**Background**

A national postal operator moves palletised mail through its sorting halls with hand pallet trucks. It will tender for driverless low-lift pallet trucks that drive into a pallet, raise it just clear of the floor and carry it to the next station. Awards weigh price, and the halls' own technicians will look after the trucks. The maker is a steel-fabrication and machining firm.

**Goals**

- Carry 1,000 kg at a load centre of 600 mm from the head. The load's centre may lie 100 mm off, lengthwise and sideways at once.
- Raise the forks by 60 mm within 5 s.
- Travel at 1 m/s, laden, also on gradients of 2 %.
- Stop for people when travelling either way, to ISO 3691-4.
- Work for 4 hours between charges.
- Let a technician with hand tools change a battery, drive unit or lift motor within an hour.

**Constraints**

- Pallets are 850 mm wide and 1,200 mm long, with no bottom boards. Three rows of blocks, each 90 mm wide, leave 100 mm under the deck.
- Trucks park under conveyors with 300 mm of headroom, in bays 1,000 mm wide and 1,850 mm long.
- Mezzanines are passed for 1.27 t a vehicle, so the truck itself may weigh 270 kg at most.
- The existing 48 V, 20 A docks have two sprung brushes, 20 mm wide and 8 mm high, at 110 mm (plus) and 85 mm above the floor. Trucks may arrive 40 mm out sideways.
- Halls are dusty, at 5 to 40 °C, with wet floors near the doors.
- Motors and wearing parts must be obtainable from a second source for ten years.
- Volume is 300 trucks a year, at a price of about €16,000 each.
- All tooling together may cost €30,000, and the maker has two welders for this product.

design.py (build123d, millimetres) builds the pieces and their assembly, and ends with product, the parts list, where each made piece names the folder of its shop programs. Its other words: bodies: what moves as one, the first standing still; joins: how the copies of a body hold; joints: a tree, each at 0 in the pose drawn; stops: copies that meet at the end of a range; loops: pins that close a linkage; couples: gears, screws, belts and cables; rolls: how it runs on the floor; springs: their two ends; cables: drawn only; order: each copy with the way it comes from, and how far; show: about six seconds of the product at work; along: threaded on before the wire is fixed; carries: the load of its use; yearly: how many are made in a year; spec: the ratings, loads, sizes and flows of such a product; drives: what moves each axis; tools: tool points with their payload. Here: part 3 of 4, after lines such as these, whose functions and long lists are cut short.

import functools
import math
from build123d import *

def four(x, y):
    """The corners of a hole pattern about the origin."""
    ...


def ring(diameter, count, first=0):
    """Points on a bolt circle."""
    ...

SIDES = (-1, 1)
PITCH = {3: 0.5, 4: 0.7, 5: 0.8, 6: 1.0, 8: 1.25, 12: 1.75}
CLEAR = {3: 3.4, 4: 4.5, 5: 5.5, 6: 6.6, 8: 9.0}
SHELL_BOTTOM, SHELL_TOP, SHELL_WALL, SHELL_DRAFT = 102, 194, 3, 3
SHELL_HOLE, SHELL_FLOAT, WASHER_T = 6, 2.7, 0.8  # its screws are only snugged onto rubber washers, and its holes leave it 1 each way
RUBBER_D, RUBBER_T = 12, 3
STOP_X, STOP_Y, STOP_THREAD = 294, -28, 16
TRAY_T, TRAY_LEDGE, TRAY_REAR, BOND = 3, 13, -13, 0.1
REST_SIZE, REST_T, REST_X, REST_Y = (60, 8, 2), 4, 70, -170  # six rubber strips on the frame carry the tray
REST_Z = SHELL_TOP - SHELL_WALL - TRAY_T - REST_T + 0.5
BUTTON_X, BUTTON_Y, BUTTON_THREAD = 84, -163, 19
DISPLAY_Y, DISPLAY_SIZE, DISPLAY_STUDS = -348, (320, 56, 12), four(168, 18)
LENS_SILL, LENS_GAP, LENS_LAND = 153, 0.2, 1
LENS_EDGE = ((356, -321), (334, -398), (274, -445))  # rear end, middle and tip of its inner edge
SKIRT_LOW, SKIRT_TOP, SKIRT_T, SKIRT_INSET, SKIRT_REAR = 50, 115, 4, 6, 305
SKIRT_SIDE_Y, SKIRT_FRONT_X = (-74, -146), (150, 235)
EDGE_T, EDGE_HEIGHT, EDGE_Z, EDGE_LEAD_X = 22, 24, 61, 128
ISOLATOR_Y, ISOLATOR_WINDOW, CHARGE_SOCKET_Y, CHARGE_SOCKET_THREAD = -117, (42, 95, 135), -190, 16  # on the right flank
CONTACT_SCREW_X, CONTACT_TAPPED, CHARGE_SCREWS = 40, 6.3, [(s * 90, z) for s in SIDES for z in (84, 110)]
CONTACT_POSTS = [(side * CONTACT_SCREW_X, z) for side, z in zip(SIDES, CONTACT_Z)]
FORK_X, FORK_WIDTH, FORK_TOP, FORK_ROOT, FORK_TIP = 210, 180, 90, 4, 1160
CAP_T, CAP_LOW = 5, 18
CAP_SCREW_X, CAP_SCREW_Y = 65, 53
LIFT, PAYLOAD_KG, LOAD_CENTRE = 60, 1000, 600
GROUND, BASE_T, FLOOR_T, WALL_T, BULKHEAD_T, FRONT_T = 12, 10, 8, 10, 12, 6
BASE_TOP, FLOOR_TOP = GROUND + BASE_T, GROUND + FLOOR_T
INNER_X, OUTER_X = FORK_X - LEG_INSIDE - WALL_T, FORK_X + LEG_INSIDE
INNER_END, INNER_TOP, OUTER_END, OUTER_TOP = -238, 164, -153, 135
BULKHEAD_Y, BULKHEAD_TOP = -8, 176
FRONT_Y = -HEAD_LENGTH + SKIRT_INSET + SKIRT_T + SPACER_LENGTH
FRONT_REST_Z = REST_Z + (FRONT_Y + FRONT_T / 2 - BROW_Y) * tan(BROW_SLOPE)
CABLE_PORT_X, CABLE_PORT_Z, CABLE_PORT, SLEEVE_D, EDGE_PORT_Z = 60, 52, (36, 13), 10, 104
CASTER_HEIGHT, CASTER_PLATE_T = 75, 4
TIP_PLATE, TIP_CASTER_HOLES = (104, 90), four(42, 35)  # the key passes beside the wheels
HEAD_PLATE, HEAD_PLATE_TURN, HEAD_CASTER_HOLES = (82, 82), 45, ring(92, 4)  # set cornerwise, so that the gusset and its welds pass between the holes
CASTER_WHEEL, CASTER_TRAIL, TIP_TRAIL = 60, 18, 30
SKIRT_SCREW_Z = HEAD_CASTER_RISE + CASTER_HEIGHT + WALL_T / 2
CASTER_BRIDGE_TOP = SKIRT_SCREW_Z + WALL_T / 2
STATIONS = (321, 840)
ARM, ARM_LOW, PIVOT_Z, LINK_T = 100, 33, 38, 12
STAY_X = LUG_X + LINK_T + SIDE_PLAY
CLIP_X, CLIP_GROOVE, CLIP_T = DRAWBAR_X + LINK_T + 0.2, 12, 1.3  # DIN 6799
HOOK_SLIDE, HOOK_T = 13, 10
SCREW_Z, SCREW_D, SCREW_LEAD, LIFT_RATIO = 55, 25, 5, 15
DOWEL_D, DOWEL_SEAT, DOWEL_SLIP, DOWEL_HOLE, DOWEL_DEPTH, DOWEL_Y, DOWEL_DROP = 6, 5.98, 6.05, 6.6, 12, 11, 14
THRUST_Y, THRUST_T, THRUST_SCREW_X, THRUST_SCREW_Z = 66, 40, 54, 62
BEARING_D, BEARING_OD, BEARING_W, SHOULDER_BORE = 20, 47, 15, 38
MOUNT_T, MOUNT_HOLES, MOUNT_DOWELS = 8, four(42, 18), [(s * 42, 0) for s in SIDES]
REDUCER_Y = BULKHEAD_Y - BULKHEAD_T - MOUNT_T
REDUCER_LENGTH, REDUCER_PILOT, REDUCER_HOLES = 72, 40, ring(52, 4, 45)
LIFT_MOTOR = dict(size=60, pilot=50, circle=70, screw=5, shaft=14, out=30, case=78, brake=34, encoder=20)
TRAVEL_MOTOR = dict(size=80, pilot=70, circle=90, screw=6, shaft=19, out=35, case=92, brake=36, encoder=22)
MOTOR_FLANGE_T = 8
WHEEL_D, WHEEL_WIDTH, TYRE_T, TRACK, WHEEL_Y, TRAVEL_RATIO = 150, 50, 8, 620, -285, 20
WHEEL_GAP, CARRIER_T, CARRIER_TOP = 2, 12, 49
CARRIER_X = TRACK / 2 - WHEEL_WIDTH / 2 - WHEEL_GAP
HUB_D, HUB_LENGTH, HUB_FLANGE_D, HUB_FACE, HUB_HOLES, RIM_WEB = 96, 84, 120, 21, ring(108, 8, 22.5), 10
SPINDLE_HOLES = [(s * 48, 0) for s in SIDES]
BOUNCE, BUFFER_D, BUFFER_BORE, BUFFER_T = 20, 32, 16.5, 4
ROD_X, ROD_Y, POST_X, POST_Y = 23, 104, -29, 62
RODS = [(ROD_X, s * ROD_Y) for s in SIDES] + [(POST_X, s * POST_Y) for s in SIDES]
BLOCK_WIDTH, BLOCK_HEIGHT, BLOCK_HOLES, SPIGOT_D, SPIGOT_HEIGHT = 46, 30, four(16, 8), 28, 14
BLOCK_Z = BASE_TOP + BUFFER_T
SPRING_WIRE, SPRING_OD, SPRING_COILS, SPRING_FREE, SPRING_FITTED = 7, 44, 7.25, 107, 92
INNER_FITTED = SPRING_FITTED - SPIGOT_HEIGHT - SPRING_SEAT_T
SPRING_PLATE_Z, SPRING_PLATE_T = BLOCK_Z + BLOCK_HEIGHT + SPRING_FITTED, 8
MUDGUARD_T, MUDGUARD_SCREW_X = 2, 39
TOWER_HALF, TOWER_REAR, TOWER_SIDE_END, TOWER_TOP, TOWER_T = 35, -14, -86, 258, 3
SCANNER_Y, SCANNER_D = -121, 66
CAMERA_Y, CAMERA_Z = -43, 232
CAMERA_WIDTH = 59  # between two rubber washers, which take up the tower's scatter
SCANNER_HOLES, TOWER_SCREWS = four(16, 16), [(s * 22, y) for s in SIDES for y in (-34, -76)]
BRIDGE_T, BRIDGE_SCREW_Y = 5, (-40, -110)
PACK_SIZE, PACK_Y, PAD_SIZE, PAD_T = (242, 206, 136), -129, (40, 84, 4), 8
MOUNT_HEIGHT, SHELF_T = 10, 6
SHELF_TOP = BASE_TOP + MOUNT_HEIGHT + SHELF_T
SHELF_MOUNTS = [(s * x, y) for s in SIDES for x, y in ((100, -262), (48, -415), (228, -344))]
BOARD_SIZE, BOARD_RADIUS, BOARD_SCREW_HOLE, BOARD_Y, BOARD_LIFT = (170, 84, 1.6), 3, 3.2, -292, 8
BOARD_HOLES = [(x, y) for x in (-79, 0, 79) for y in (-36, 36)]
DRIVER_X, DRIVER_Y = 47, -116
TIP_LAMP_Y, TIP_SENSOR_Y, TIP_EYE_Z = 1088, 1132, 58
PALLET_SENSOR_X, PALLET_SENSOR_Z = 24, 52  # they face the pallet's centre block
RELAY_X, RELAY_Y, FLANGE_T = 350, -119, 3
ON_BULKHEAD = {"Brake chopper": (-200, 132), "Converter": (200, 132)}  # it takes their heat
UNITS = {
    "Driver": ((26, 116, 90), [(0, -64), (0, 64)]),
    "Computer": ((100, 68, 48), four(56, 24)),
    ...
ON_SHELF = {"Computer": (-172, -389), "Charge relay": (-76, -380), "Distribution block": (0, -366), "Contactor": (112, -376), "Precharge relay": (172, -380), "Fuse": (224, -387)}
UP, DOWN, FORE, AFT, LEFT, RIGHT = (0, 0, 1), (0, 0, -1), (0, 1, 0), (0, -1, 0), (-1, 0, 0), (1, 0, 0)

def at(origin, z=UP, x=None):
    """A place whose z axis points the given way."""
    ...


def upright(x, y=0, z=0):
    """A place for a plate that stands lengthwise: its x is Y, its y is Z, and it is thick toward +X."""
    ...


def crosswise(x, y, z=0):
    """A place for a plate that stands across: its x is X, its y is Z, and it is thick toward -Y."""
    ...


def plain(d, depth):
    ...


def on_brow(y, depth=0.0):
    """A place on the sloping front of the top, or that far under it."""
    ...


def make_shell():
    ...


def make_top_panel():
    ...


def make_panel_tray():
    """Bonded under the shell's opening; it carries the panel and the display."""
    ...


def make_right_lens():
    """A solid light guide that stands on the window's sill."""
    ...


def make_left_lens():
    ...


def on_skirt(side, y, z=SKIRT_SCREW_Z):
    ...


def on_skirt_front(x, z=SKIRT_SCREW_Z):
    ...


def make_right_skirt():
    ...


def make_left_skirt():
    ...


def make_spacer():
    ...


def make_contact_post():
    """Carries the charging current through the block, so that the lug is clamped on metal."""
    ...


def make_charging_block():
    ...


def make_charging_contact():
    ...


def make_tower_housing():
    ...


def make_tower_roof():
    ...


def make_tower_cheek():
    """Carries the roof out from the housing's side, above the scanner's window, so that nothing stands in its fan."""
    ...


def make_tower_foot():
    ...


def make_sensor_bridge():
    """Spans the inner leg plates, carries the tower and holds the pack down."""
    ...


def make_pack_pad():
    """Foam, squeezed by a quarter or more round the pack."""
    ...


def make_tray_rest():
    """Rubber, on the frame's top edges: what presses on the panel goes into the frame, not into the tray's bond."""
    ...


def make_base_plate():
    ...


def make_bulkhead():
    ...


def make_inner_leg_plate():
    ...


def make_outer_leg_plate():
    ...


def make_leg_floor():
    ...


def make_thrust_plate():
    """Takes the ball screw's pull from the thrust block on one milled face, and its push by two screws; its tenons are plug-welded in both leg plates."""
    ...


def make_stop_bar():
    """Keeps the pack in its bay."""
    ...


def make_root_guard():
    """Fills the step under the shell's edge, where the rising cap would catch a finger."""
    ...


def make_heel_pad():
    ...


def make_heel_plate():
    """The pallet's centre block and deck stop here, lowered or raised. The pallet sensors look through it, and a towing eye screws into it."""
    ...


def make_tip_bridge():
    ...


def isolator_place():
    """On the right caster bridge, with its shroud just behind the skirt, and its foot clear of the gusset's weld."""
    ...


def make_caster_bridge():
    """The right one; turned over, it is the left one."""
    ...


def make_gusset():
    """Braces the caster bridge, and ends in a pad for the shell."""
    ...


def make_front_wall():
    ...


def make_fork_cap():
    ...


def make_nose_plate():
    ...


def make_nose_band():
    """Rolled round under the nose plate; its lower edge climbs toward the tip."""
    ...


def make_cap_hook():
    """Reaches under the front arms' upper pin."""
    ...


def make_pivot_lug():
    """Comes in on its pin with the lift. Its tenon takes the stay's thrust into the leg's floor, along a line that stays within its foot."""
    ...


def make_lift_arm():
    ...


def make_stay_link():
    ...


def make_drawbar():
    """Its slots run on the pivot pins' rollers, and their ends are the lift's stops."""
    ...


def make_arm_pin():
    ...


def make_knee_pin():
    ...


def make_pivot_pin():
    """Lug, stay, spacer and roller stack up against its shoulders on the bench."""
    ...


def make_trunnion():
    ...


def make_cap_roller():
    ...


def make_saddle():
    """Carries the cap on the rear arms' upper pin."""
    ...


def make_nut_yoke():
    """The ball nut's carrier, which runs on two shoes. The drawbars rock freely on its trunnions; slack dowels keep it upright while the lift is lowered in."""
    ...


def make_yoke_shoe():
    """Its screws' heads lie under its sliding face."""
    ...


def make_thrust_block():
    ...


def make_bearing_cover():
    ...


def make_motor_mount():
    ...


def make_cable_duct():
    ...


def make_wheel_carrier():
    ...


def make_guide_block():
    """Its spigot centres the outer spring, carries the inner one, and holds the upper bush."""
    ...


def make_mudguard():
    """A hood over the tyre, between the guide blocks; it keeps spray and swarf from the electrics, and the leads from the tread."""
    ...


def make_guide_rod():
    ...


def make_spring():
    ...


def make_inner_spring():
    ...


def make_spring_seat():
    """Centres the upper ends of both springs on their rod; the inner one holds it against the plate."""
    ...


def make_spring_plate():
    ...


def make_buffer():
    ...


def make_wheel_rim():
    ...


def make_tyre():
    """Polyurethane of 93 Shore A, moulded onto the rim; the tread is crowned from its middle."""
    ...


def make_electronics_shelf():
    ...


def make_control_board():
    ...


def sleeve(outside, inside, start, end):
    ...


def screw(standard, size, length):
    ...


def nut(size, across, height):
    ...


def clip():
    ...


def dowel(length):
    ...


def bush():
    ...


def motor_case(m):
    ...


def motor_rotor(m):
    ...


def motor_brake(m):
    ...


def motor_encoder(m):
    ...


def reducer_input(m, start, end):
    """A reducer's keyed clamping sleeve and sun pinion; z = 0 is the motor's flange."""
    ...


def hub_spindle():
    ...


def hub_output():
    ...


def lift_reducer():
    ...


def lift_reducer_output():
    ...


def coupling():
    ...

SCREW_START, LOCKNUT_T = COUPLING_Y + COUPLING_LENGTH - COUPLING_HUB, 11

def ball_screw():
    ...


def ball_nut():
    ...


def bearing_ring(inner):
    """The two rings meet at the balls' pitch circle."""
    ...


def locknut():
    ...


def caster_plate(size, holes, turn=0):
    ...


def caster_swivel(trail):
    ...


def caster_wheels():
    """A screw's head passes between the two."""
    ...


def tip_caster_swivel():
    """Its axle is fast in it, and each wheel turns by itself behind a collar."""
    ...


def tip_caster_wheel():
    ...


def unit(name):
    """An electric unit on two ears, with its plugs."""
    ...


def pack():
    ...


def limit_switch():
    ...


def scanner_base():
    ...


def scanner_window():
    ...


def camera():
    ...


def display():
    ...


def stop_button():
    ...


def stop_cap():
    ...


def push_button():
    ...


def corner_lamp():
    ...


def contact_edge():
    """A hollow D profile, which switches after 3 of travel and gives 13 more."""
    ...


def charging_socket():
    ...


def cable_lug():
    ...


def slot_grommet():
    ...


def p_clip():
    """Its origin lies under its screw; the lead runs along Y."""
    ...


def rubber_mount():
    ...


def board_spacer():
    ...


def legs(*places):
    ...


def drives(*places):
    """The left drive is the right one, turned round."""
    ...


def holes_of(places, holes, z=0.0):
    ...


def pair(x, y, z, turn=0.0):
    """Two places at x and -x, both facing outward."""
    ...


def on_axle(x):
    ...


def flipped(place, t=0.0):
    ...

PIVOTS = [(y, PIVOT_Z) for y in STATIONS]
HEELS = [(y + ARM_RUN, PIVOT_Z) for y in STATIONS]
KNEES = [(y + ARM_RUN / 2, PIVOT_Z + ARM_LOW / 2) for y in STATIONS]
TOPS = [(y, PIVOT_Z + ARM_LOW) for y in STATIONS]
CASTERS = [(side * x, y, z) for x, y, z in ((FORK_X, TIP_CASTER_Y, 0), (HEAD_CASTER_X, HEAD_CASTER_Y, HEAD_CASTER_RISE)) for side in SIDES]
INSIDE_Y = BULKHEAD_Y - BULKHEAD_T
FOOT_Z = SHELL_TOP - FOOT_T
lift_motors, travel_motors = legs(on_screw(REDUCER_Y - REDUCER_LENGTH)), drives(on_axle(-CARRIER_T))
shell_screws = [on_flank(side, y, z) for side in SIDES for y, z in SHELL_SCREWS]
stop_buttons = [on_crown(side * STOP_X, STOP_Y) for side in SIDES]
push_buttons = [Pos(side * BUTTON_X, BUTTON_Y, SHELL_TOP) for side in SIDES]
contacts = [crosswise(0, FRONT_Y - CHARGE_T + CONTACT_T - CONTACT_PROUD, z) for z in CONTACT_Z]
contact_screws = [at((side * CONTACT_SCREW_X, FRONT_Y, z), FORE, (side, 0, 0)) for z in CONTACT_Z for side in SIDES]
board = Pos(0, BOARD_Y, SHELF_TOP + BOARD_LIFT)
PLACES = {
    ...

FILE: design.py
    "Nose plate": legs(Pos(0, 0, FORK_TOP - CAP_T)),
    "Nose band": legs(Pos()),
    "Cap hook": legs(upright(-HOOK_T / 2, *TOPS[1])),
    "Cap screw": holes_of(legs(Pos(0, STATIONS[0], FORK_TOP)), four(CAP_SCREW_X, CAP_SCREW_Y)),
    "Wheel carrier": travel_motors,
    "Guide block": drives(*[Pos(x, y, BLOCK_Z) for x, y in RODS[:2]]),
    "Guide bush": drives(*[Pos(x, y, BLOCK_Z + z) for x, y in RODS[:2] for z in (0, BLOCK_HEIGHT + SPIGOT_HEIGHT - LINK_T)]),
    "Block screw": holes_of(drives(*[upright(2 * ROD_X, y, BLOCK_Z + BLOCK_HEIGHT / 2) for _, y in RODS[:2]]), BLOCK_HOLES),
    "Mudguard": drives(on_axle(WHEEL_GAP)),
    "Mudguard screw": drives(*[at((MUDGUARD_SCREW_X, side * (ROD_Y + BLOCK_WIDTH / 2), BLOCK_Z + BLOCK_HEIGHT / 2), (0, side, 0)) for side in SIDES]),
    **{f"Travel {part}": travel_motors for part in ("motor", "rotor", "brake", "encoder")},
    "Travel motor screw": [flipped(place) for place in holes_of(travel_motors, ring(TRAVEL_MOTOR["circle"], 4, 45), -MOTOR_FLANGE_T)],
    "Hub reducer": drives(on_axle(0)),
    "Hub reducer output": drives(on_axle(0)),
    "Hub reducer input": travel_motors,
    "Hub screw": [flipped(place) for place in holes_of(travel_motors, SPINDLE_HOLES)],
    "Wheel rim": drives(on_axle(WHEEL_GAP)),
    "Tyre": drives(on_axle(WHEEL_GAP)),
    "Wheel screw": holes_of(drives(on_axle(HUB_FACE + RIM_WEB)), HUB_HOLES),
    "Guide rod": drives(*[Pos(x, y, BASE_TOP) for x, y in RODS]),
    "Rod foot screw": drives(*[flipped(Pos(x, y, GROUND)) for x, y in RODS]),
    "Rod top screw": drives(*[Pos(x, y, SPRING_PLATE_Z + SPRING_PLATE_T) for x, y in RODS]),
    "Buffer": drives(*[Pos(x, y, BASE_TOP) for x, y in RODS[:2]]),
    "Spring": drives(*[Pos(x, y, BLOCK_Z + BLOCK_HEIGHT) for x, y in RODS[:2]]),

    "Inner spring": drives(*[Pos(x, y, BLOCK_Z + BLOCK_HEIGHT + SPIGOT_HEIGHT) for x, y in RODS[:2]]),
    "Spring seat": drives(*[flipped(Pos(x, y, SPRING_PLATE_Z)) for x, y in RODS[:2]]),
    "Spring plate": drives(Pos(0, 0, SPRING_PLATE_Z)),
    "Bump stop": drives(*[Pos(-(CARRIER_T + WHEEL_GAP) / 2, side * 40, SPRING_PLATE_Z) for side in SIDES]),
    "Charging block": [crosswise(0, FRONT_Y)],
    "Charging contact": contacts,
    "Contact post": [crosswise(x, FRONT_Y, z) for x, z in CONTACT_POSTS],
    "Cable lug": contact_screws[::3],
    "Contact washer": contact_screws[1:3],
    "Contact screw": [place * Pos(0, 0, 1 if k % 3 == 0 else WASHER_T) for k, place in enumerate(contact_screws)],
    "Charging block screw": [at((x, FRONT_Y + FRONT_T, z), FORE) for x, z in CHARGE_SCREWS],
    "Rubber mount": [Pos(x, y, BASE_TOP) for x, y in SHELF_MOUNTS],
    "Electronics shelf": [Pos(0, 0, SHELF_TOP - SHELF_T)],
    "Shelf screw": [Pos(x, y, SHELF_TOP) for x, y in SHELF_MOUNTS],
    "Board spacer": holes_of([board], BOARD_HOLES, -BOARD_LIFT),
    "Control board": [board],
    "Board screw": holes_of([board], BOARD_HOLES, BOARD_SIZE[2]),
    **{name: [Pos(x, y, SHELF_TOP)] for name, (x, y) in ON_SHELF.items()},
    "Driver": [Pos(side * (FORK_X + k * DRIVER_X), DRIVER_Y, BASE_TOP) for side in SIDES for k in SIDES],
    "Safety relay": [Pos(-RELAY_X, RELAY_Y, CASTER_BRIDGE_TOP)],
    "Isolator": [isolator_place()],
    **{name: [at((x, INSIDE_Y, z), AFT, LEFT)] for name, (x, z) in ON_BULKHEAD.items()},
    "Tip lamp": legs(flipped(Pos(0, TIP_LAMP_Y, CASTER_HEIGHT))),
    "Tip sensor": legs(flipped(Pos(0, TIP_SENSOR_Y, CASTER_HEIGHT))),
    "Pallet sensor": [at((side * PALLET_SENSOR_X, BULKHEAD_Y, PALLET_SENSOR_Z), FORE, (side, 0, 0)) for side in SIDES],
    "Pack": [Pos(0, PACK_Y, BASE_TOP)],
    "Sensor bridge": [Pos(0, 0, INNER_TOP)],
    "Pack pad": [Pos(side * 98, sum(BRIDGE_SCREW_Y) / 2, INNER_TOP - PAD_T) for side in SIDES]
    + [at((side * INNER_X, PACK_Y + y, 95), (-side, 0, 0), FORE) for side in SIDES for y in (-70, 70)] + [crosswise(side * 50, INSIDE_Y, 95) for side in SIDES],
    "Bridge screw": [Pos(side * (INNER_X + WALL_T / 2), y, INNER_TOP + BRIDGE_T) for side in SIDES for y in BRIDGE_SCREW_Y],
    "Spacer": [Pos(x, y, INNER_TOP + BRIDGE_T) for x, y in TOWER_SCREWS] + [crosswise(side * x, FRONT_Y, SKIRT_SCREW_Z) for side in SIDES for x in SKIRT_FRONT_X],
    "Tower screw": [flipped(Pos(x, y, INNER_TOP)) for x, y in TOWER_SCREWS],
    "Tower foot": [Pos(0, 0, FOOT_Z)],
    "Tower housing": [Pos()],
    "Tower cheek": [upright(x, TOWER_SIDE_END, TOWER_TOP - TOWER_T) for x in (-TOWER_HALF, TOWER_HALF - TOWER_T)],
    "Tower roof": [Pos(0, 0, TOWER_TOP - TOWER_T)],
    "Scanner": [Pos(0, SCANNER_Y, SHELL_TOP)],
    "Scanner window": [Pos(0, SCANNER_Y, SHELL_TOP)],
    "Scanner screw": [flipped(Pos(x, SCANNER_Y + y, FOOT_Z)) for x, y in SCANNER_HOLES],
    "Camera": [Pos(0, CAMERA_Y, CAMERA_Z)],
    "Camera screw": pair(TOWER_HALF, CAMERA_Y, CAMERA_Z),
    "Left skirt": [Pos()],
    "Right skirt": [Pos()],
    "Contact edge": [Pos(0, 0, EDGE_Z)],
    "Charging socket": [on_skirt(1, CHARGE_SOCKET_Y)],
    "Socket nut": [flipped(on_skirt(1, CHARGE_SOCKET_Y), -SKIRT_T)],
    "Skirt side screw": [on_skirt(side, y) for side in SIDES for y in SKIRT_SIDE_Y],
    "Skirt front screw": [on_skirt_front(side * x) for side in SIDES for x in SKIRT_FRONT_X],
    "Shell": [Pos()],
    "Shell screw": [place * Pos(0, 0, WASHER_T) for place in shell_screws],
    "Shell washer": shell_screws,
    # On each flank one on the gusset and two on the skirt, then the camera's two
    "Rubber washer": [at((place * Pos(0, 0, -SHELL_WALL - SHELL_FLOAT)).position, Plane(place if k % 3 == 0 else on_skirt(SIDES[k // 3], 0)).z_dir) for k, place in enumerate(shell_screws)]
    + pair(CAMERA_WIDTH / 2, CAMERA_Y, CAMERA_Z),
    "Tray rest": [Pos(side * REST_X, INSIDE_Y + REST_SIZE[1] / 2, REST_Z) for side in SIDES] + [Pos(side * REST_X, FRONT_Y + FRONT_T / 2, FRONT_REST_Z) for side in SIDES]
    + [Location((side * (INNER_X + WALL_T / 2), REST_Y, REST_Z), (0, 0, 90)) for side in SIDES],
    "Panel tray": [Pos()],
    "Top panel": [Pos()],
    "Display stud": [flipped(place) for place in holes_of([on_brow(DISPLAY_Y, SHELL_WALL + BOND)], DISPLAY_STUDS)],
    "Display": [on_brow(DISPLAY_Y, SHELL_WALL + BOND + TRAY_T)],
    "Display nut": [flipped(place) for place in holes_of([on_brow(DISPLAY_Y, SHELL_WALL + BOND + TRAY_T)], DISPLAY_STUDS, -2)],
    "Left lens": [Pos()],
    "Right lens": [Pos()],
    "Corner lamp": [Location((side * (LENS_EDGE[1][0] + 8), LENS_EDGE[1][1] - 7, LENS_SILL + BOND), (0, 0, side * 48)) for side in SIDES],
    "Stop button": stop_buttons,
    "Stop cap": stop_buttons,
    "Stop nut": [flipped(place, -SHELL_WALL - BOND) for place in stop_buttons],
    "Push button": push_buttons,
    "Button nut": [flipped(place, -SHELL_WALL - BOND - TRAY_T) for place in push_buttons],
}
UNIT_SCREWS = {}
PLACES["Unit screw"] = []
for name, (_, holes) in UNITS.items():
    first = len(PLACES["Unit screw"])
    PLACES["Unit screw"] += holes_of(PLACES[name], holes, FLANGE_T)
    UNIT_SCREWS[name] = [f"Unit screw-{k + 1}" for k in range(first, len(PLACES["Unit screw"]))]

# Standard, size and length; screws in metal go in with medium threadlocker
SCREWS = {
    "Caster screw": ("ISO4762", 8, 12),
    "Lug screw": ("ISO10642", 6, 20),
    "Heel screw": ("ISO10642", 8, 16),
    "Mudguard screw": ("ISO4762", 4, 50),
    "Duct screw": ("ISO7380", 3, 6),
    "Cable clip screw": ("ISO7380", 3, 6),
    "Switch screw": ("ISO10642", 3, 12),
    "Shoe screw": ("ISO10642", 3, 16),
    "Nut screw": ("ISO4762", 6, 25),
    "Thrust screw": ("ISO4762", 6, 50),
    "Hold-back screw": ("ISO4762", 8, 20),  # class 12.9
    "Cover screw": ("ISO4762", 6, 16),
    "Mount screw": ("ISO4762", 6, 20),
    "Reducer screw": ("ISO10642", 5, 16),
    "Lift motor screw": ("ISO4762", 5, 20),
    "Cap screw": ("ISO10642", 6, 16),
    "Block screw": ("ISO4762", 6, 55),
    "Travel motor screw": ("ISO4762", 6, 30),
    "Hub screw": ("ISO4762", 6, 20),
    "Wheel screw": ("ISO4762", 5, 16),
    "Rod foot screw": ("ISO10642", 8, 25),
    "Rod top screw": ("ISO10642", 8, 35),
    "Contact screw": ("ISO4762", 4, 25),
    "Charging block screw": ("ISO4762", 5, 20),
    "Shelf screw": ("ISO4762", 4, 10),
    "Board screw": ("ISO4762", 3, 6),
    "Unit screw": ("ISO4762", 4, 8),
    "Bridge screw": ("ISO4762", 4, 12),
    "Tower screw": ("ISO4762", 5, 30),
    "Scanner screw": ("ISO4762", 4, 10),
    "Camera screw": ("ISO7380", 4, 12),
    "Skirt side screw": ("ISO7380", 5, 12),
    "Skirt front screw": ("ISO7380", 5, 30),
    "Shell screw": ("ISO7380", 4, 12),
}


def put(name, piece=None):
    piece = screw(*SCREWS[name]) if piece is None else piece
    return [place * piece for place in PLACES[name]]


if __name__ == "__main__":
    assembly = Compound(children=[
        *put("Base plate", make_base_plate()),  # Base plate
        *put("Leg floor", make_leg_floor()),  # Leg floor
        *put("Inner leg plate", make_inner_leg_plate()),  # Inner leg plate
        *put("Outer leg plate", make_outer_leg_plate()),  # Outer leg plate
        *put("Bulkhead", make_bulkhead()),  # Bulkhead
        *put("Pivot lug", make_pivot_lug()),  # Pivot lug
        *put("Lug screw"),  # Lug screw
        *put("Thrust plate", make_thrust_plate()),  # Thrust plate
        *put("Stop bar", make_stop_bar()),  # Stop bar
        *put("Root guard", make_root_guard()),  # Root guard
        *put("Heel pad", make_heel_pad()),  # Heel pad
        *put("Heel plate", make_heel_plate()),  # Heel plate
        *put("Heel screw"),  # Heel screw
        *put("Tip bridge", make_tip_bridge()),  # Tip bridge
        *put("Caster bridge", make_caster_bridge()),  # Caster bridge
        *put("Gusset", make_gusset()),  # Gusset
        *put("Front wall", make_front_wall()),  # Front wall
        *put("Tip caster plate", caster_plate(TIP_PLATE, TIP_CASTER_HOLES)),  # Tip caster plate
        *put("Tip caster swivel", tip_caster_swivel()),  # Tip caster swivel
        *put("Tip caster wheel", tip_caster_wheel()),  # Tip caster wheel
        *put("Caster plate", caster_plate(HEAD_PLATE, HEAD_CASTER_HOLES, HEAD_PLATE_TURN)),  # Caster plate
        *put("Caster swivel", caster_swivel(CASTER_TRAIL)),  # Caster swivel
        *put("Caster wheels", caster_wheels()),  # Caster wheels
        *put("Caster screw"),  # Caster screw
        *put("Slot grommet", slot_grommet()),  # Slot grommet
        *put("Cable sleeve", sleeve(SLEEVE_D + 0.1, SLEEVE_D - 3, 0, WALL_T)),  # Cable sleeve
        *put("Cable duct", make_cable_duct()),  # Cable duct
        *put("Duct screw"),  # Duct screw
        *put("Cable clip", p_clip()),  # Cable clip
        *put("Cable clip screw"),  # Cable clip screw
        *put("Limit switch", limit_switch()),  # Limit switch
        *put("Switch screw"),  # Switch screw
        *put("Lift arm", make_lift_arm()),  # Lift arm
        *put("Stay link", make_stay_link()),  # Stay link
        *put("Stay bush", bush()),  # Stay bush
        *put("Arm pin", make_arm_pin()),  # Arm pin
        *put("Knee pin", make_knee_pin()),  # Knee pin
        *put("Pivot pin", make_pivot_pin()),  # Pivot pin
        *put("Spacer bush", bush()),  # Spacer bush
        *put("Guide roller", bush()),  # Guide roller
        *put("Pivot clip", clip()),  # Pivot clip
        *put("Arm clip", clip()),  # Arm clip
        *put("Cap roller", make_cap_roller()),  # Cap roller
        *put("Drawbar", make_drawbar()),  # Drawbar
        *put("Drawbar bush", bush()),  # Drawbar bush
        *put("Nut yoke", make_nut_yoke()),  # Nut yoke
        *put("Yoke shoe", make_yoke_shoe()),  # Yoke shoe
        *put("Shoe screw"),  # Shoe screw
        *put("Trunnion", make_trunnion()),  # Trunnion
        *put("Yoke dowel", dowel(2 * DOWEL_DEPTH)),  # Yoke dowel
        *put("Trunnion clip", clip()),  # Trunnion clip
        *put("Ball nut", ball_nut()),  # Ball nut
        *put("Nut screw"),  # Nut screw
        *put("Ball screw", ball_screw()),  # Ball screw
        *put("Thrust block", make_thrust_block()),  # Thrust block
        *put("Thrust screw"),  # Thrust screw
        *put("Hold-back screw"),  # Hold-back screw
        *put("Bearing inner ring", bearing_ring(True)),  # Bearing inner ring
        *put("Bearing outer ring", bearing_ring(False)),  # Bearing outer ring
        *put("Bearing cover", make_bearing_cover()),  # Bearing cover
        *put("Cover screw"),  # Cover screw
        *put("Locknut", locknut()),  # Locknut
        *put("Coupling", coupling()),  # Coupling
        *put("Motor mount", make_motor_mount()),  # Motor mount
        *put("Mount screw"),  # Mount screw
        *put("Mount dowel", dowel(2 * MOUNT_T)),  # Mount dowel
        *put("Lift reducer", lift_reducer()),  # Lift reducer
        *put("Lift reducer output", lift_reducer_output()),  # Lift reducer output
        *put("Lift reducer input", reducer_input(LIFT_MOTOR, 6, REDUCER_LENGTH - 30.5)),  # Lift reducer input
        *put("Reducer screw"),  # Reducer screw
        *put("Lift motor", motor_case(LIFT_MOTOR)),  # Lift motor
        *put("Lift rotor", motor_rotor(LIFT_MOTOR)),  # Lift rotor
        *put("Lift brake", motor_brake(LIFT_MOTOR)),  # Lift brake
        *put("Lift encoder", motor_encoder(LIFT_MOTOR)),  # Lift encoder
        *put("Lift motor screw"),  # Lift motor screw
        *put("Saddle", make_saddle()),  # Saddle
        *put("Saddle bush", bush()),  # Saddle bush
        *put("Fork cap", make_fork_cap()),  # Fork cap
        *put("Nose plate", make_nose_plate()),  # Nose plate
        *put("Nose band", make_nose_band()),  # Nose band
        *put("Cap hook", make_cap_hook()),  # Cap hook
        *put("Cap screw"),  # Cap screw
        *put("Wheel carrier", make_wheel_carrier()),  # Wheel carrier
        *put("Guide block", make_guide_block()),  # Guide block
        *put("Guide bush", bush()),  # Guide bush
        *put("Block screw"),  # Block screw
        *put("Mudguard", make_mudguard()),  # Mudguard
        *put("Mudguard screw"),  # Mudguard screw
        *put("Travel motor", motor_case(TRAVEL_MOTOR)),  # Travel motor
        *put("Travel rotor", motor_rotor(TRAVEL_MOTOR)),  # Travel rotor
        *put("Travel brake", motor_brake(TRAVEL_MOTOR)),  # Travel brake
        *put("Travel encoder", motor_encoder(TRAVEL_MOTOR)),  # Travel encoder
        *put("Travel motor screw"),  # Travel motor screw
        *put("Hub reducer", hub_spindle()),  # Hub reducer
        *put("Hub reducer output", hub_output()),  # Hub reducer output
        *put("Hub reducer input", reducer_input(TRAVEL_MOTOR, 10, CARRIER_T + HUB_LENGTH - 6.5)),  # Hub reducer input
        *put("Hub screw"),  # Hub screw
        *put("Wheel rim", make_wheel_rim()),  # Wheel rim
        *put("Tyre", make_tyre()),  # Tyre
        *put("Wheel screw"),  # Wheel screw
        *put("Guide rod", make_guide_rod()),  # Guide rod
        *put("Rod foot screw"),  # Rod foot screw
        *put("Rod top screw"),  # Rod top screw
        *put("Buffer", make_buffer()),  # Buffer
        *put("Spring", make_spring()),  # Spring
        *put("Inner spring", make_inner_spring()),  # Inner spring
        *put("Spring seat", make_spring_seat()),  # Spring seat
        *put("Spring plate", make_spring_plate()),  # Spring plate
        *put("Bump stop", plain(10, BUFFER_T)),  # Bump stop
        *put("Charging block", make_charging_block()),  # Charging block
        *put("Charging contact", make_charging_contact()),  # Charging contact
        *put("Contact post", make_contact_post()),  # Contact post
        *put("Cable lug", cable_lug()),  # Cable lug
        *put("Contact washer", sleeve(9, 4.3, 0, WASHER_T)),  # Contact washer
        *put("Contact screw"),  # Contact screw
        *put("Charging block screw"),  # Charging block screw
        *put("Rubber mount", rubber_mount()),  # Rubber mount
        *put("Electronics shelf", make_electronics_shelf()),  # Electronics shelf
        *put("Shelf screw"),  # Shelf screw
        *put("Board spacer", board_spacer()),  # Board spacer
        *put("Control board", make_control_board()),  # Control board
        *put("Board screw"),  # Board screw
        *put("Computer", unit("Computer")),  # Computer
        *put("Charge relay", unit("Charge relay")),  # Charge relay
        *put("Distribution block", unit("Distribution block")),  # Distribution block
        *put("Contactor", unit("Contactor")),  # Contactor
        *put("Precharge relay", unit("Precharge relay")),  # Precharge relay
        *put("Brake chopper", unit("Brake chopper")),  # Brake chopper
        *put("Isolator", unit("Isolator")),  # Isolator
        *put("Fuse", unit("Fuse")),  # Fuse
        *put("Driver", unit("Driver")),  # Driver
        *put("Safety relay", unit("Safety relay")),  # Safety relay
        *put("Converter", unit("Converter")),  # Converter
        *put("Tip lamp", unit("Tip lamp")),  # Tip lamp
        *put("Tip sensor", unit("Tip sensor")),  # Tip sensor
        *put("Pallet sensor", unit("Pallet sensor")),  # Pallet sensor
        *put("Pack", pack()),  # Pack
        *put("Sensor bridge", make_sensor_bridge()),  # Sensor bridge
        *put("Pack pad", make_pack_pad()),  # Pack pad
        *put("Bridge screw"),  # Bridge screw
        *put("Spacer", make_spacer()),  # Spacer
        *put("Tower screw"),  # Tower screw
        *put("Tower foot", make_tower_foot()),  # Tower foot
        *put("Tower housing", make_tower_housing()),  # Tower housing
        *put("Tower cheek", make_tower_cheek()),  # Tower cheek
        *put("Tower roof", make_tower_roof()),  # Tower roof
        *put("Scanner", scanner_base()),  # Scanner
        *put("Scanner window", scanner_window()),  # Scanner window
        *put("Scanner screw"),  # Scanner screw
        *put("Camera", camera()),  # Camera
        *put("Camera screw"),  # Camera screw
        *put("Left skirt", make_left_skirt()),  # Left skirt
        *put("Right skirt", make_right_skirt()),  # Right skirt
        *put("Contact edge", contact_edge()),  # Contact edge
        *put("Charging socket", charging_socket()),  # Charging socket
        *put("Socket nut", nut(CHARGE_SOCKET_THREAD, 19, 4)),  # Socket nut
        *put("Skirt side screw"),  # Skirt side screw
        *put("Skirt front screw"),  # Skirt front screw
        *put("Shell", make_shell()),  # Shell
        *put("Shell screw"),  # Shell screw
        *put("Shell washer", sleeve(9, 4.3, 0, WASHER_T)),  # Shell washer
        *put("Rubber washer", sleeve(RUBBER_D, CLEAR[4], 0, RUBBER_T)),  # Rubber washer
        *put("Tray rest", make_tray_rest()),  # Tray rest
        *put("Panel tray", make_panel_tray()),  # Panel tray
        *put("Top panel", make_top_panel()),  # Top panel
        *put("Display stud", sleeve(3, 0, 0, 8)),  # Display stud
        *put("Display", display()),  # Display
        *put("Display nut", nut(3, 5.5, 2.4)),  # Display nut
        *put("Left lens", make_left_lens()),  # Left lens
        *put("Right lens", make_right_lens()),  # Right lens
        *put("Corner lamp", corner_lamp()),  # Corner lamp
        *put("Stop button", stop_button()),  # Stop button
        *put("Stop cap", stop_cap()),  # Stop cap
        *put("Stop nut", nut(STOP_THREAD, 19, 4)),  # Stop nut
        *put("Push button", push_button()),  # Push button
        *put("Button nut", nut(BUTTON_THREAD, 22, 3)),  # Button nut
        *put("Unit screw"),  # Unit screw
    ])


# ---- The product


def copies(piece, side=None):
    """The names of a piece's copies: all, or those of the left (0) or right (1) half."""
    names = [f"{piece}-{k + 1}" for k in range(len(PLACES[piece]))]
    half = len(names) // 2
    return names if side is None else names[side * half:(side + 1) * half]


def of_side(side, *pieces):
    return [name for piece in pieces for name in copies(piece, side)]


def one(piece, side):
    return copies(piece, side)[0]


def female(size, holes, start, end, pitch=None):
    return [{"male": False, "d": size, "pitch": pitch or PITCH[size], "from": [x, y, start], "to": [x, y, end]} for x, y in holes]


def male(size, start, end, pitch=None):
    return [{"male": True, "d": size, "pitch": pitch or PITCH[size], "from": [0, 0, start], "to": [0, 0, end]}]


S355, S235, C45, ALLOY = "structural steel S355", "mild steel S235", "steel C45", "alloy steel 42CrMo4"
BLACK, ZINC = "#16171a paint", "zinc steel"
MADE = {
    **{name: (S355, BLACK) for name in ("Base plate", "Leg floor", "Inner leg plate", "Outer leg plate", "Bulkhead", "Thrust plate", "Stop bar", "Root guard", "Heel pad", "Heel plate", "Cap hook", "Tip bridge", "Caster bridge", "Gusset", "Front wall")},
    **{name: (S235, BLACK) for name in ("Fork cap", "Nose plate", "Nose band", "Left skirt", "Right skirt", "Tower foot", "Tower housing", "Tower cheek", "Tower roof")},
    **{name: (S355, ZINC) for name in ("Pivot lug", "Lift arm", "Stay link", "Drawbar", "Saddle", "Bearing cover", "Motor mount", "Wheel carrier", "Spring plate", "Sensor bridge")},
    **{name: (ALLOY, "blackened steel") for name in ("Arm pin", "Knee pin", "Pivot pin", "Trunnion")},
    **{name: (C45, "blackened steel") for name in ("Nut yoke", "Thrust block", "Wheel rim")},
    **{name: ("aluminium 6061-T6", "aluminium") for name in ("Guide block", "Spacer")},
    **{name: ("acrylic", "#1c6f9e plastic") for name in ("Left lens", "Right lens")},
    **{name: ("galvanised steel DX51D", ZINC) for name in ("Cable duct", "Mudguard")},
    **{name: ("phosphor bronze", "bronze") for name in ("Cap roller", "Yoke shoe")},
    "Spring seat": ("free-cutting steel 11SMnPb30", ZINC),
    "Guide rod": ("hardened shaft steel", "steel"),
    **{name: ("spring steel", "steel") for name in ("Spring", "Inner spring")},
    **{name: ("rubber NR", "black rubber") for name in ("Buffer", "Tray rest")},
    "Tyre": ("TPU", "#3a2a22 plastic"),
    "Charging block": ("acetal (POM)", "black plastic"),
    "Charging contact": ("copper", "copper"),
    "Contact post": ("brass C360", "brass"),
    "Electronics shelf": ("aluminium 5052-H32", "aluminium"),
    "Control board": ("FR4", "green plastic"),
    "Pack pad": ("foam", "black foam"),
    "Shell": ("ABS", "#f4f5f2 plastic"),
    "Panel tray": ("aluminium 5052-H32", "black anodised"),
    "Top panel": ("acrylic", "#08090c plastic"),
}

TRAVEL_SERVO = "servo motor 48 V 750 W 2.39 N m 3000 rpm, 80 flange, with 24 V 4 N m power-off brake and 1000-line safety encoder with two outputs"
LIFT_SERVO = "servo motor 48 V 400 W 1.27 N m 3000 rpm, 60 flange, with 24 V 1.5 N m power-off brake and absolute encoder"
HUB = "two-stage planetary hub reducer 20:1, 90 N m, 150 N m peak, with sealed wheel bearings for 5 kN"
REDUCER = "planetary reducer size 60, 15:1, 40 N m"
BALL_SCREW = "ball screw 25 x 5 with flange nut and wipers, ends machined"
BEARING = "60 degree angular contact ball bearing 20x47x15, sealed, 26 kN axial"
CASTER = "low twin-wheel swivel castor 60 mm, 500 kg"
TIP_CASTER = "low four-wheel swivel castor 60 mm, 800 kg, trail 30, flat cast nylon treads"
BUSH = "self-lubricating bronze bush 16x20x12"
SCANNER = "2D laser scanner 24 V 4 W, Ethernet, with protective fields chosen by two-channel inputs, and two fail-safe outputs (OSSD)"
STOP = "emergency stop button 16 mm, two break contacts 24 V 3 A"
# Name in the catalogue, finish, grams, threads
BOUGHT = {
    "Caster plate": (CASTER, ZINC, 360), "Caster swivel": (CASTER, ZINC, 450), "Caster wheels": (CASTER, "#26282b plastic", 600),
    "Tip caster plate": (TIP_CASTER, ZINC, 440), "Tip caster swivel": (TIP_CASTER, ZINC, 570), "Tip caster wheel": (TIP_CASTER, "#26282b plastic", 80),
    "Travel motor": (TRAVEL_SERVO, "dark grey paint", 1900), "Travel rotor": (TRAVEL_SERVO, "steel", 750),
    "Travel brake": (TRAVEL_SERVO, "grey paint", 750), "Travel encoder": (TRAVEL_SERVO, "black plastic", 120),
    "Lift motor": (LIFT_SERVO, "dark grey paint", 950), "Lift rotor": (LIFT_SERVO, "steel", 350),
    "Lift brake": (LIFT_SERVO, "grey paint", 420), "Lift encoder": (LIFT_SERVO, "black plastic", 80),
    "Hub reducer": (HUB, "blackened steel", 2400, female(6, ring(TRAVEL_MOTOR["circle"], 4, 45) + SPINDLE_HOLES, 0, 12)),
    "Hub reducer output": (HUB, "blackened steel", 2200, female(5, HUB_HOLES, HUB_FACE, HUB_FACE - 8)),
    "Hub reducer input": (HUB, "steel", 150),
    "Lift reducer": (REDUCER, "aluminium", 850, female(5, REDUCER_HOLES, 0, -11) + female(5, ring(LIFT_MOTOR["circle"], 4, 45), -REDUCER_LENGTH, 16 - REDUCER_LENGTH)),
    "Lift reducer output": (REDUCER, "steel", 190), "Lift reducer input": (REDUCER, "steel", 80),
    "Ball screw": (BALL_SCREW, "steel", 700, male(BEARING_D, THRUST_Y - 15, THRUST_Y, 1)), "Ball nut": (BALL_SCREW, "steel", 380),
    "Bearing inner ring": (BEARING, "steel", 55), "Bearing outer ring": (BEARING, "steel", 85),
    "Locknut": ("precision locknut M20x1", "blackened steel", 35, female(BEARING_D, [(0, 0)], 0, LOCKNUT_T, 1)),
    # Reducer and screw stand on different plates of the weldment, and may lie 1.1 apart
    "Coupling": ("Oldham coupling 40 x 66, clamp hubs, bores 14 keyed, 30 N m, for 2 mm of offset", "aluminium", 190),
    **{name: (BUSH, "bronze", 10) for name in ("Stay bush", "Drawbar bush", "Saddle bush", "Guide bush", "Spacer bush", "Guide roller")},
    "Rubber mount": ("rubber-metal mount 15 x 10, M4 stud and thread", "black rubber", 7, male(4, 0, -8) + female(4, [(0, 0)], MOUNT_HEIGHT, MOUNT_HEIGHT - 5)),
    "Board spacer": ("hexagon spacer M3 x 8, male-female", "brass", 2, male(3, 0, -6) + female(3, [(0, 0)], BOARD_LIFT, 2)),
    "Pack": ("LiFePO4 battery pack 48 V 24 Ah with protection board and thermistor, 100 A peak", "#2b5ea8 paint", 13500),
    "Driver": ("servo driver 48 V 20 A, 60 A peak, CAN, with quick-stop input, two-channel safe torque off and a separately fed 24 V brake output", "dark grey paint", 420),
    "Computer": ("fanless industrial computer 24 V 15 W with Wi-Fi and inertial sensor", "aluminium", 600),
    "Charge relay": ("DC relay 60 V 40 A, coil 24 V", "black plastic", 70),
    "Distribution block": ("two-pole distribution block 125 A with four 30 A fuses, a slow 15 A and a 5 A fuse", "grey plastic", 220),
    "Contactor": ("DC contactor 60 V 100 A with mirror contact, coil 24 V", "black plastic", 260),
    "Precharge relay": ("precharge relay 60 V with 22 ohm 25 W resistor, coil 24 V", "black plastic", 90),
    "Brake chopper": ("braking chopper 60 V with 2 ohm resistor, 50 W, 2 kJ a stop, with a fault contact for a shorted transistor and overtemperature", "aluminium", 280),
    "Charging socket": ("two-pole charging socket 16 mm, 60 V 10 A, with cap", "black plastic", 25, male(CHARGE_SOCKET_THREAD, 0, -12, 1)),
    "Socket nut": ("panel nut M16x1", "steel", 3, female(CHARGE_SOCKET_THREAD, [(0, 0)], 0, 4, 1)),
    "Isolator": ("two-pole battery isolator switch 60 V 100 A, lockable, with shrouded knob", "#c0281e plastic", 160),
    "Fuse": ("four-way fuse box 58 V with 80 A, 30 A, 10 A and 7.5 A fuses", "black plastic", 90),
    "Converter": ("DC converter 48 V to 24 V 150 W", "aluminium", 260),
    "Safety relay": ("configurable two-channel safety relay 24 V 6 A, with safe speed, direction and ramp monitoring of two encoders, field-select and brake outputs, and feedback loop", "#e6c014 plastic", 260),
    "Tip lamp": ("sealed blue LED lamp 24 V 2 W", "#2438ff plastic", 45),
    "Tip sensor": ("multi-beam photoelectric area sensor 24 V, 100 degree fan, range 600 mm, with two selectable fields and test input", "black plastic", 35),
    "Pallet sensor": ("photoelectric sensor 24 V, range 100 mm", "black plastic", 12),
    "Limit switch": ("flat inductive proximity switch 24 V", "#e6c014 plastic", 10),
    "Scanner": (SCANNER, "black paint", 230, female(4, SCANNER_HOLES, 0, 7)), "Scanner window": (SCANNER, "#4a0c12 plastic", 20),
    "Camera": ("depth camera 5 V 3 W, USB", "dark grey paint", 90, [{"male": False, "d": 4, "pitch": 0.7, "from": [s * CAMERA_WIDTH / 2, 0, 0], "to": [s * (CAMERA_WIDTH / 2 - 8), 0, 0]} for s in SIDES]),
    "Display": ("red LED dot-matrix display 24 V 6 W with green charge gauge, serial", "#5a0d0d plastic", 240),
    "Corner lamp": ("blue and green LED module 24 V 2 W", "white plastic", 5),
    "Stop button": (STOP, "steel", 18, male(STOP_THREAD, 0, -13, 1)), "Stop cap": (STOP, "#c0182a plastic", 6),
    "Stop nut": ("panel nut M16x1", "steel", 3, female(STOP_THREAD, [(0, 0)], 0, 4, 1)),
    "Push button": ("ring-lit momentary push button switch 19 mm, 24 V 3 A, two changeover contacts", "aluminium", 22, male(BUTTON_THREAD, 0, -16, 1)),
    "Button nut": ("panel nut M19x1", "steel", 3, female(BUTTON_THREAD, [(0, 0)], 0, 3, 1)),
    "Contact edge": ("self-adhesive four-wire contact edge 24 V, hollow rubber profile 22 x 24", "black rubber", 450),
    "Slot grommet": ("oval grommet 36 x 13, rubber", "black rubber", 2),
    "Cable sleeve": ("cable sleeve 10 x 10, rubber", "black rubber", 0.5),
    "Cable clip": ("steel P-clip for a 3 mm cable, 8 wide, for M3", ZINC, 1.5),
    "Rubber washer": ("self-adhesive rubber washer 4.5 x 12 x 3", "black rubber", 0.4),
    "Cable lug": ("flag cable lug M4, 6 mm2", "copper", 4),
}
STANDARD = {
    **{name: f"{standard} M{size}x{length}" for name, (standard, size, length) in SCREWS.items()},
    **{name: f"DIN6799 {CLIP_GROOVE}" for name in ("Pivot clip", "Arm clip", "Trunnion clip")},
    "Yoke dowel": f"ISO2338 {DOWEL_D}x{2 * DOWEL_DEPTH}", "Mount dowel": f"ISO2338 {DOWEL_D}x{2 * MOUNT_T}", "Shell washer": "ISO7089 M4",
    "Bump stop": f"FOOT 10x{BUFFER_T}", "Display stud": "STUD M3x8", "Display nut": "ISO4032 M3", "Contact washer": "ISO7089 M4",
}
PIECES = {
    **{name: {"folder": name.lower().replace(" ", "_"), "material": material, "finish": finish} for name, (material, finish) in MADE.items()},
    **{name: dict(zip(("bought", "finish", "grams", "threads"), row)) for name, row in BOUGHT.items()},
    **{name: {"bought": standard} for name, standard in STANDARD.items()},
}
for name in ("Cap screw", "Heel screw", "Shell screw", "Shell washer", "Skirt side screw", "Skirt front screw"):
    PIECES[name]["finish"] = "blackened steel"

BODIES, JOINS, JOINTS, LOOPS, COUPLES, STOPS, SPRINGS, DRIVES, ORDER = {"frame": []}, [], [], [], [], [], [], [], []


def join(how, piece, *others):
    JOINS.extend([piece, other, how] for other in others)


def joint(name, kind, on, moves, point, axis, **more):
    JOINTS.append({"name": name, "type": kind, "on": on, "moves": moves, "at": list(point), "axis": list(axis), **more})


def step(names, way=None, travel=40, **more):
    names = [names] if isinstance(names, str) else list(names)
    return {"put": names, **({"from": list(way), "travel": travel} if way else {}), **more}


def along_axis(names, travel=None, sign=1):
    """Steps that bring copies in along their own axes, as screws come."""
    ways = {}
    for name in names:
        piece, _, number = name.rpartition("-")
        way = Plane(PLACES[piece][int(number) - 1]).z_dir * sign
        ways.setdefault(tuple(round(v, 5) + 0 for v in way), []).append(name)
    return [step(same, way, travel or SCREWS[piece][2] + 3) for way, same in ways.items()]


def group(name, *steps):
    return {"group": name, "steps": list(steps)}

# The frame: MIG fillet welds
join("weld", "Base plate-1", "Bulkhead-1", "Front wall-1", *copies("Leg floor"), *copies("Inner leg plate"), *copies("Outer leg plate"), *copies("Stop bar"))
join("weld", "Bulkhead-1", *copies("Heel pad"))
join("press", "Bulkhead-1", *copies("Slot grommet")[:4])
join("press", "Front wall-1", *copies("Slot grommet")[4:])
for k in (0, 1):
    plates = of_side(k, "Outer leg plate", "Inner leg plate")[::1 - 2 * k]
    join("weld", one("Leg floor", k), *plates)
    join("weld", one("Thrust plate", k), *plates)
    join("weld", one("Tip bridge", k), *plates)
    join("weld", "Bulkhead-1", *plates, one("Root guard", k))
    join("press", one("Inner leg plate", k), one("Cable sleeve", k))
    join("weld", one("Outer leg plate", k), one("Caster bridge", k), one("Gusset", k))
    join("weld", one("Caster bridge", k), one("Gusset", k))
ORDER += [
    step("Base plate-1"), step(copies("Leg floor"), FORE), step(copies("Thrust plate"), UP),
    step(["Outer leg plate-1", "Inner leg plate-2"], LEFT), step(["Inner leg plate-1", "Outer leg plate-2"], RIGHT),
    step(copies("Stop bar"), UP, 80), step(copies("Tip bridge"), UP), step("Bulkhead-1", UP, 160), step(copies("Caster bridge"), UP, 80),
    step(copies("Gusset"), UP, 80), step("Front wall-1", UP), step(copies("Root guard"), UP, 100), step(copies("Heel pad"), FORE),
    *along_axis(copies("Slot grommet"), 15), *along_axis(copies("Cable sleeve"), 15, -1),
]

# Casters, and what lies in the legs
for k, (x, y, z) in enumerate(CASTERS):
    name = ("left tip", "right tip", "left head", "right head")[k] + " caster"
    if k < 2:
        (plate, swivel), wheels, trail = of_side(k, "Tip caster plate", "Tip caster swivel"), copies("Tip caster wheel", k), TIP_TRAIL
    else:
        (plate, swivel, *wheels), trail = of_side(k - 2, "Caster plate", "Caster swivel", "Caster wheels"), CASTER_TRAIL
    BODIES[name] = [swivel]
    joint(name + " swivel", "hinge", "frame", name, (x, y, z + CASTER_HEIGHT - 8), UP)
    for wheel, which in zip(wheels, (name, name + " twin", name + " third", name + " fourth")):
        BODIES[which + " wheels"] = [wheel]
        joint(which + " roll", "hinge", name, which + " wheels", (x, y + trail, z + CASTER_WHEEL / 2), RIGHT)
    ORDER.append(step([plate, swivel, *wheels], DOWN, 70))
ORDER += [
    *along_axis(copies("Caster screw"), 60), step(copies("Cable duct"), UP, 70), step(copies("Limit switch"), path=[[0, 6, 0], [0, 0, 70]]),
    *along_axis(copies("Duct screw") + copies("Switch screw"), 70),
]
for name in ("Tip lamp", "Tip sensor", "Pallet sensor"):
    ORDER += [*along_axis(copies(name), 70), *along_axis(UNIT_SCREWS[name], 40)]
ORDER += [step(copies("Cable clip"), DOWN, 70), *along_axis(copies("Cable clip screw"), 70)]
ORDER += [step("Heel plate-1", FORE), *along_axis(copies("Heel screw"))]

# The lifts. Each is built whole on the bench, pivot pins, lugs and clips too, lowered into its leg, and screwed down
for k, (side, hand) in enumerate(zip(SIDES, ("left", "right"))):
    x = side * FORK_X
    fork, drawbar, spindle, rotor = (f"{hand} {part}" for part in ("fork", "drawbar", "screw", "lift rotor"))
    arms, stay_links, stay_bushes, arm_pins, arm_clips, drawbars = (copies(piece, k) for piece in ("Lift arm", "Stay link", "Stay bush", "Arm pin", "Arm clip", "Drawbar"))
    BODIES[fork] = of_side(k, "Fork cap", "Nose plate", "Nose band", "Cap hook", "Cap screw", "Saddle", "Saddle bush")
    BODIES[drawbar] = of_side(k, "Drawbar", "Drawbar bush", "Nut yoke", "Yoke shoe", "Shoe screw", "Trunnion", "Yoke dowel", "Trunnion clip", "Ball nut", "Nut screw")
    BODIES[spindle] = of_side(k, "Ball screw", "Bearing inner ring", "Locknut", "Coupling", "Lift reducer output")
    BODIES[rotor] = of_side(k, "Lift rotor", "Lift reducer input")
    joint(f"{hand} lift", "slide", "frame", fork, (x, STATIONS[0], FORK_TOP), UP, range=[0, LIFT])
    joint(drawbar, "slide", "frame", drawbar, (x, STATIONS[0], PIVOT_Z), AFT)
    joint(spindle, "hinge", "frame", spindle, (x, THRUST_Y + BEARING_W, SCREW_Z), FORE)
    joint(rotor, "hinge", "frame", rotor, (x, REDUCER_Y - REDUCER_LENGTH - 40, SCREW_Z), FORE)
    frames = []
    for n, where in enumerate(("rear", "front")):
        arm, knee = f"{hand} {where} arm", copies("Knee pin", k)[n]
        two, pins = arms[2 * n:2 * n + 2], arm_pins[2 * n:2 * n + 2]
        BODIES[arm] = [*two, *pins, knee, *arm_clips[2 * n:2 * n + 2]] + (arm_clips[4:] + copies("Cap roller", k)) * n
        joint(arm, "hinge", drawbar, arm, (x, *HEELS[n]), RIGHT)
        LOOPS.append({"between": [fork, arm], "at": [x, *TOPS[n]], "axis": RIGHT, **({"type": "slot", "along": FORE} if n else {})})
        for j, way in enumerate(SIDES):
            stay, link, bushes = f"{hand} {where} stay {j + 1}", stay_links[2 * n + j], stay_bushes[4 * n + 2 * j:4 * n + 2 * j + 2]
            BODIES[stay] = [link, *bushes]
            joint(stay, "hinge", "frame", stay, (x + way * (STAY_X + LINK_T / 2), *PIVOTS[n]), RIGHT)
            LOOPS.append({"between": [stay, arm], "at": [x + way * (STAY_X + LINK_T / 2), *KNEES[n]], "axis": RIGHT})
            join("press", link, *bushes)
            join("press", two[j], *pins, knee)
            join("press", drawbars[j], copies("Drawbar bush", k)[2 * n + j])
            ORDER.append(group(stay, step(link), step(bushes, (way, 0, 0), 15)))
        lugs, spacers, rollers = (copies(piece, k)[2 * n:2 * n + 2] for piece in ("Pivot lug", "Spacer bush", "Guide roller"))
        ORDER += [
            group(f"{hand} {where} pivot", step(copies("Pivot pin", k)[n]), step(lugs[0], LEFT, 60), step(lugs[1], RIGHT, 60)),
            group(arm, step(f"@{hand} {where} pivot"), step(f"@{hand} {where} stay 1", LEFT, 45), step(knee, RIGHT, 35), step(f"@{hand} {where} stay 2", RIGHT, 45),
                  step(two[0], LEFT, 20), step(pins, RIGHT, 35), step(two[1], RIGHT, 35), *along_axis(spacers, 30), *along_axis(rollers, 20)),
        ]
    COUPLES += [
        {"follows": spindle, "drive": drawbar, "ratio": 360 / SCREW_LEAD, "between": of_side(k, "Ball screw", "Ball nut"), "unit": True},
        {"follows": rotor, "drive": spindle, "ratio": LIFT_RATIO, "between": of_side(k, "Lift reducer input", "Lift reducer output"), "unit": True},
    ]
    STOPS += [{"joint": f"{hand} lift", "at": end, "between": [drawbars[0], one("Guide roller", k)]} for end in (0, LIFT)]
    # 1.27 N m x 15 x 0.94 on a lead of 5 pulls with 20 kN, which lifts 6.2 kN at the arms' lowest angle after the pins' friction.
    # The driver limits the peak to the thrust bearings' 26 kN. Force and speed change over the stroke: the least force and the mean speed
    DRIVES.append({"joint": f"{hand} lift", "by": of_side(k, "Lift motor", "Lift rotor"), "rated": 6200, "peak": 8000, "speed": 17, "brake": True})
    join("press", one("Nut yoke", k), *of_side(k, "Trunnion", "Yoke dowel"))
    join("press", one("Motor mount", k), *copies("Mount dowel", k))
    join("press", one("Ball screw", k), *copies("Bearing inner ring", k))
    join("clamp", one("Coupling", k), *of_side(k, "Ball screw", "Lift reducer output"))
    join("weld", one("Fork cap", k), *of_side(k, "Nose plate", "Nose band", "Cap hook"))
    join("weld", one("Nose plate", k), one("Nose band", k))
    for j, way in enumerate(SIDES):
        saddle, saddle_bush = copies("Saddle", k)[j], copies("Saddle bush", k)[j]
        join("press", saddle, saddle_bush)
        ORDER += [group(f"{hand} saddle {j + 1}", step(saddle), step(saddle_bush, (-way, 0, 0), 15)),
                  group(f"{hand} drawbar {j + 1}", step(drawbars[j]), step(copies("Drawbar bush", k)[j::2], RIGHT, 15))]
    rings = list(zip(copies("Bearing inner ring", k), copies("Bearing outer ring", k)))
    ORDER += [
        group(spindle, step(one("Nut yoke", k)), *along_axis(of_side(k, "Trunnion", "Yoke dowel"), 22), step(copies("Yoke shoe", k), DOWN), *along_axis(copies("Shoe screw", k)),
              step(of_side(k, "Ball screw", "Ball nut"), FORE, 220), *along_axis(copies("Nut screw", k)),
              step(one("Thrust block", k), AFT, 90), step(rings[1], AFT, 80), step(rings[0], AFT, 65), step(one("Locknut", k), AFT, 50),
              step(one("Bearing cover", k), AFT, 50), *along_axis(copies("Cover screw", k))),
        group(f"{hand} lift", step(f"@{hand} drawbar 1"), step([f"@{hand} rear arm"], RIGHT, 20), step([f"@{hand} front arm"], RIGHT, 20), step(f"@{spindle}", RIGHT, 20),
              step(f"@{hand} drawbar 2", RIGHT, 20), step(f"@{hand} saddle 1", LEFT, 20), step(f"@{hand} saddle 2", RIGHT, 20),
              *along_axis(copies("Cap roller", k), 20), step(arm_clips + copies("Trunnion clip", k), UP, 25), step(copies("Pivot clip", k), AFT, 25)),
        step(f"@{hand} lift", UP, 80), *along_axis(copies("Lug screw", k)), *along_axis(copies("Thrust screw", k)), *along_axis(copies("Hold-back screw", k)),
        group(f"{hand} lift drive", step(of_side(k, "Lift reducer", "Lift reducer output", "Lift reducer input")), step(one("Motor mount", k), FORE), *along_axis(copies("Reducer screw", k)),
              step(copies("Mount dowel", k), FORE, 12), step(one("Coupling", k), FORE), step(of_side(k, "Lift motor", "Lift rotor", "Lift brake", "Lift encoder"), AFT), *along_axis(copies("Lift motor screw", k))),
        step(f"@{hand} lift drive", path=[[0, -72, 0], [0, 0, 170]]), *along_axis(copies("Mount screw", k)),
        group(fork, step(one("Fork cap", k)), step(one("Cap hook", k), DOWN, 80), step(one("Nose plate", k), FORE), step(one("Nose band", k), DOWN, 80)),
        step(f"@{fork}", path=[[0, HOOK_SLIDE, 0], [0, 0, 80]]), *along_axis(copies("Cap screw", k)),
    ]

# Charging block and electronics
pads = copies("Pack pad")
for carrier, first in (("Sensor bridge-1", 0), ("Inner leg plate-1", 2), ("Inner leg plate-2", 4), ("Bulkhead-1", 6)):
    join("glue", carrier, *pads[first:first + 2])
ORDER += [
    step(copies("Rubber mount"), UP), step("Electronics shelf-1", UP, 140), *along_axis(copies("Shelf screw")),
    group("charging block", step("Charging block-1"), step(copies("Charging contact"), AFT), step(copies("Contact post"), FORE), step(copies("Cable lug"), FORE),
          step(copies("Contact washer"), FORE), *along_axis(copies("Contact screw"))),
    step("@charging block", AFT), *along_axis(copies("Charging block screw")),
    step(copies("Board spacer"), UP), step("Control board-1", UP, 130), *along_axis(copies("Board screw")),
]
for name in ("Driver", *ON_BULKHEAD, *ON_SHELF, "Safety relay", "Isolator"):
    ORDER += [step(copies(name), UP, 150), *along_axis(UNIT_SCREWS[name])]

# The sprung drives. On a level floor the springs hold each carrier down on its buffers, empty or laden.
# The block screws are tightened for good once the blocks run on their rods
ORDER += [step(copies("Guide rod"), UP), *along_axis(copies("Rod foot screw")), step(copies("Buffer"), UP, 130)]
for k, (side, hand) in enumerate(zip(SIDES, ("left", "right"))):
    carrier, wheel, rotor = (f"{hand} {part}" for part in ("carrier", "wheel", "travel rotor"))
    axle, out, inward = (side * TRACK / 2, WHEEL_Y, WHEEL_D / 2), (side, 0, 0), (-side, 0, 0)
    blocks, bushes = copies("Guide block", k), copies("Guide bush", k)
    BODIES[carrier] = of_side(k, "Wheel carrier", "Guide block", "Guide bush", "Block screw", "Mudguard", "Mudguard screw", "Travel motor", "Travel brake", "Travel encoder", "Travel motor screw", "Hub reducer", "Hub screw")
    BODIES[wheel] = of_side(k, "Hub reducer output", "Wheel rim", "Tyre", "Wheel screw")
    BODIES[rotor] = of_side(k, "Travel rotor", "Hub reducer input")
    joint(f"{hand} suspension", "slide", "frame", carrier, (side * (CARRIER_X + ROD_X), WHEEL_Y + ROD_Y, BLOCK_Z + BLOCK_HEIGHT / 2), UP, range=[0, BOUNCE])
    joint(wheel, "hinge", carrier, wheel, axle, RIGHT)
    joint(rotor, "hinge", carrier, rotor, (side * (CARRIER_X - 60), *axle[1:]), RIGHT)
    COUPLES.append({"follows": rotor, "drive": wheel, "ratio": -TRAVEL_RATIO, "between": of_side(k, "Hub reducer input", "Hub reducer output"), "unit": True})
    STOPS += [{"joint": f"{hand} suspension", "at": 0, "between": [blocks[0], one("Buffer", k)]},
              {"joint": f"{hand} suspension", "at": BOUNCE, "between": of_side(k, "Wheel carrier") + [one("Bump stop", k)]}]
    # 2.39 N m x 20 x 0.92, and 2.5 times that at the drivers' 50 A
    DRIVES.append({"joint": wheel, "by": of_side(k, "Travel motor", "Travel rotor"), "rated": 44, "peak": 110, "speed": 900, "brake": True})
    for piece, fitted in (("Spring", SPRING_FITTED), ("Inner spring", INNER_FITTED)):
        for name, place in zip(copies(piece, k), PLACES[piece][2 * k:]):
            SPRINGS.append({"copy": name, "from": [carrier, list(place.position)], "to": ["frame", list(place.position + (0, 0, fitted))]})
    join("overmould", one("Tyre", k), one("Wheel rim", k))
    join("glue", one("Spring plate", k), *copies("Bump stop", k))
    join("glue", "Base plate-1", *copies("Buffer", k))
    for j, block in enumerate(blocks):
        join("press", block, *bushes[2 * j:2 * j + 2])
        ORDER.append(group(f"{hand} guide {j + 1}", step(block), step(bushes[2 * j], DOWN, 15), step(bushes[2 * j + 1], UP, 15)))
    ORDER += [
        group(wheel, step(one("Wheel rim", k)), step(one("Tyre", k), in_place="poured")),
        group(carrier, step(one("Wheel carrier", k)), step(f"@{hand} guide 1", out), step(f"@{hand} guide 2", out), *along_axis(copies("Block screw", k)),
              step(of_side(k, "Hub reducer", "Hub reducer output", "Hub reducer input"), out), *along_axis(copies("Hub screw", k)),
              step(of_side(k, "Travel motor", "Travel rotor", "Travel brake", "Travel encoder"), inward), *along_axis(copies("Travel motor screw", k)),
              step(f"@{wheel}", out, HUB_LENGTH), *along_axis(copies("Wheel screw", k), HUB_LENGTH),
              step(one("Mudguard", k), out, 60), *along_axis(copies("Mudguard screw", k))),
        step(f"@{carrier}", UP, 170), step(copies("Inner spring", k), UP, 100), step(copies("Spring", k), UP, 100), step(copies("Spring seat", k), UP, 30),
        group(f"{hand} spring plate", step(one("Spring plate", k)), step(copies("Bump stop", k), DOWN)), step(f"@{hand} spring plate", UP), *along_axis(copies("Rod top screw", k)),
    ]

# Pack, sensor tower and covers; the tower is TIG-welded, shell, tray and lenses are bonded with acrylic adhesive, the panel with transfer tape
join("weld", "Tower foot-1", "Tower housing-1")
join("weld", "Tower housing-1", *copies("Tower cheek"))  # butt seams, welded through and dressed flush
join("weld", "Tower roof-1", "Tower housing-1", *copies("Tower cheek"))
join("press", "Panel tray-1", *copies("Display stud"))
join("glue", "Panel tray-1", "Shell-1", "Top panel-1")
washers, rests = copies("Rubber washer"), copies("Tray rest")
join("glue", "Camera-1", *washers[6:])
for k, hand in enumerate(("Left", "Right")):
    join("glue", f"{hand} lens-1", "Shell-1", one("Corner lamp", k))
    join("glue", f"{hand} skirt-1", "Contact edge-1", *washers[3 * k + 1:3 * k + 3])
    join("glue", one("Gusset", k), washers[3 * k])
    for plate, rest in zip(("Bulkhead-1", "Front wall-1", one("Inner leg plate", k)), rests[k::2]):
        join("glue", plate, rest)
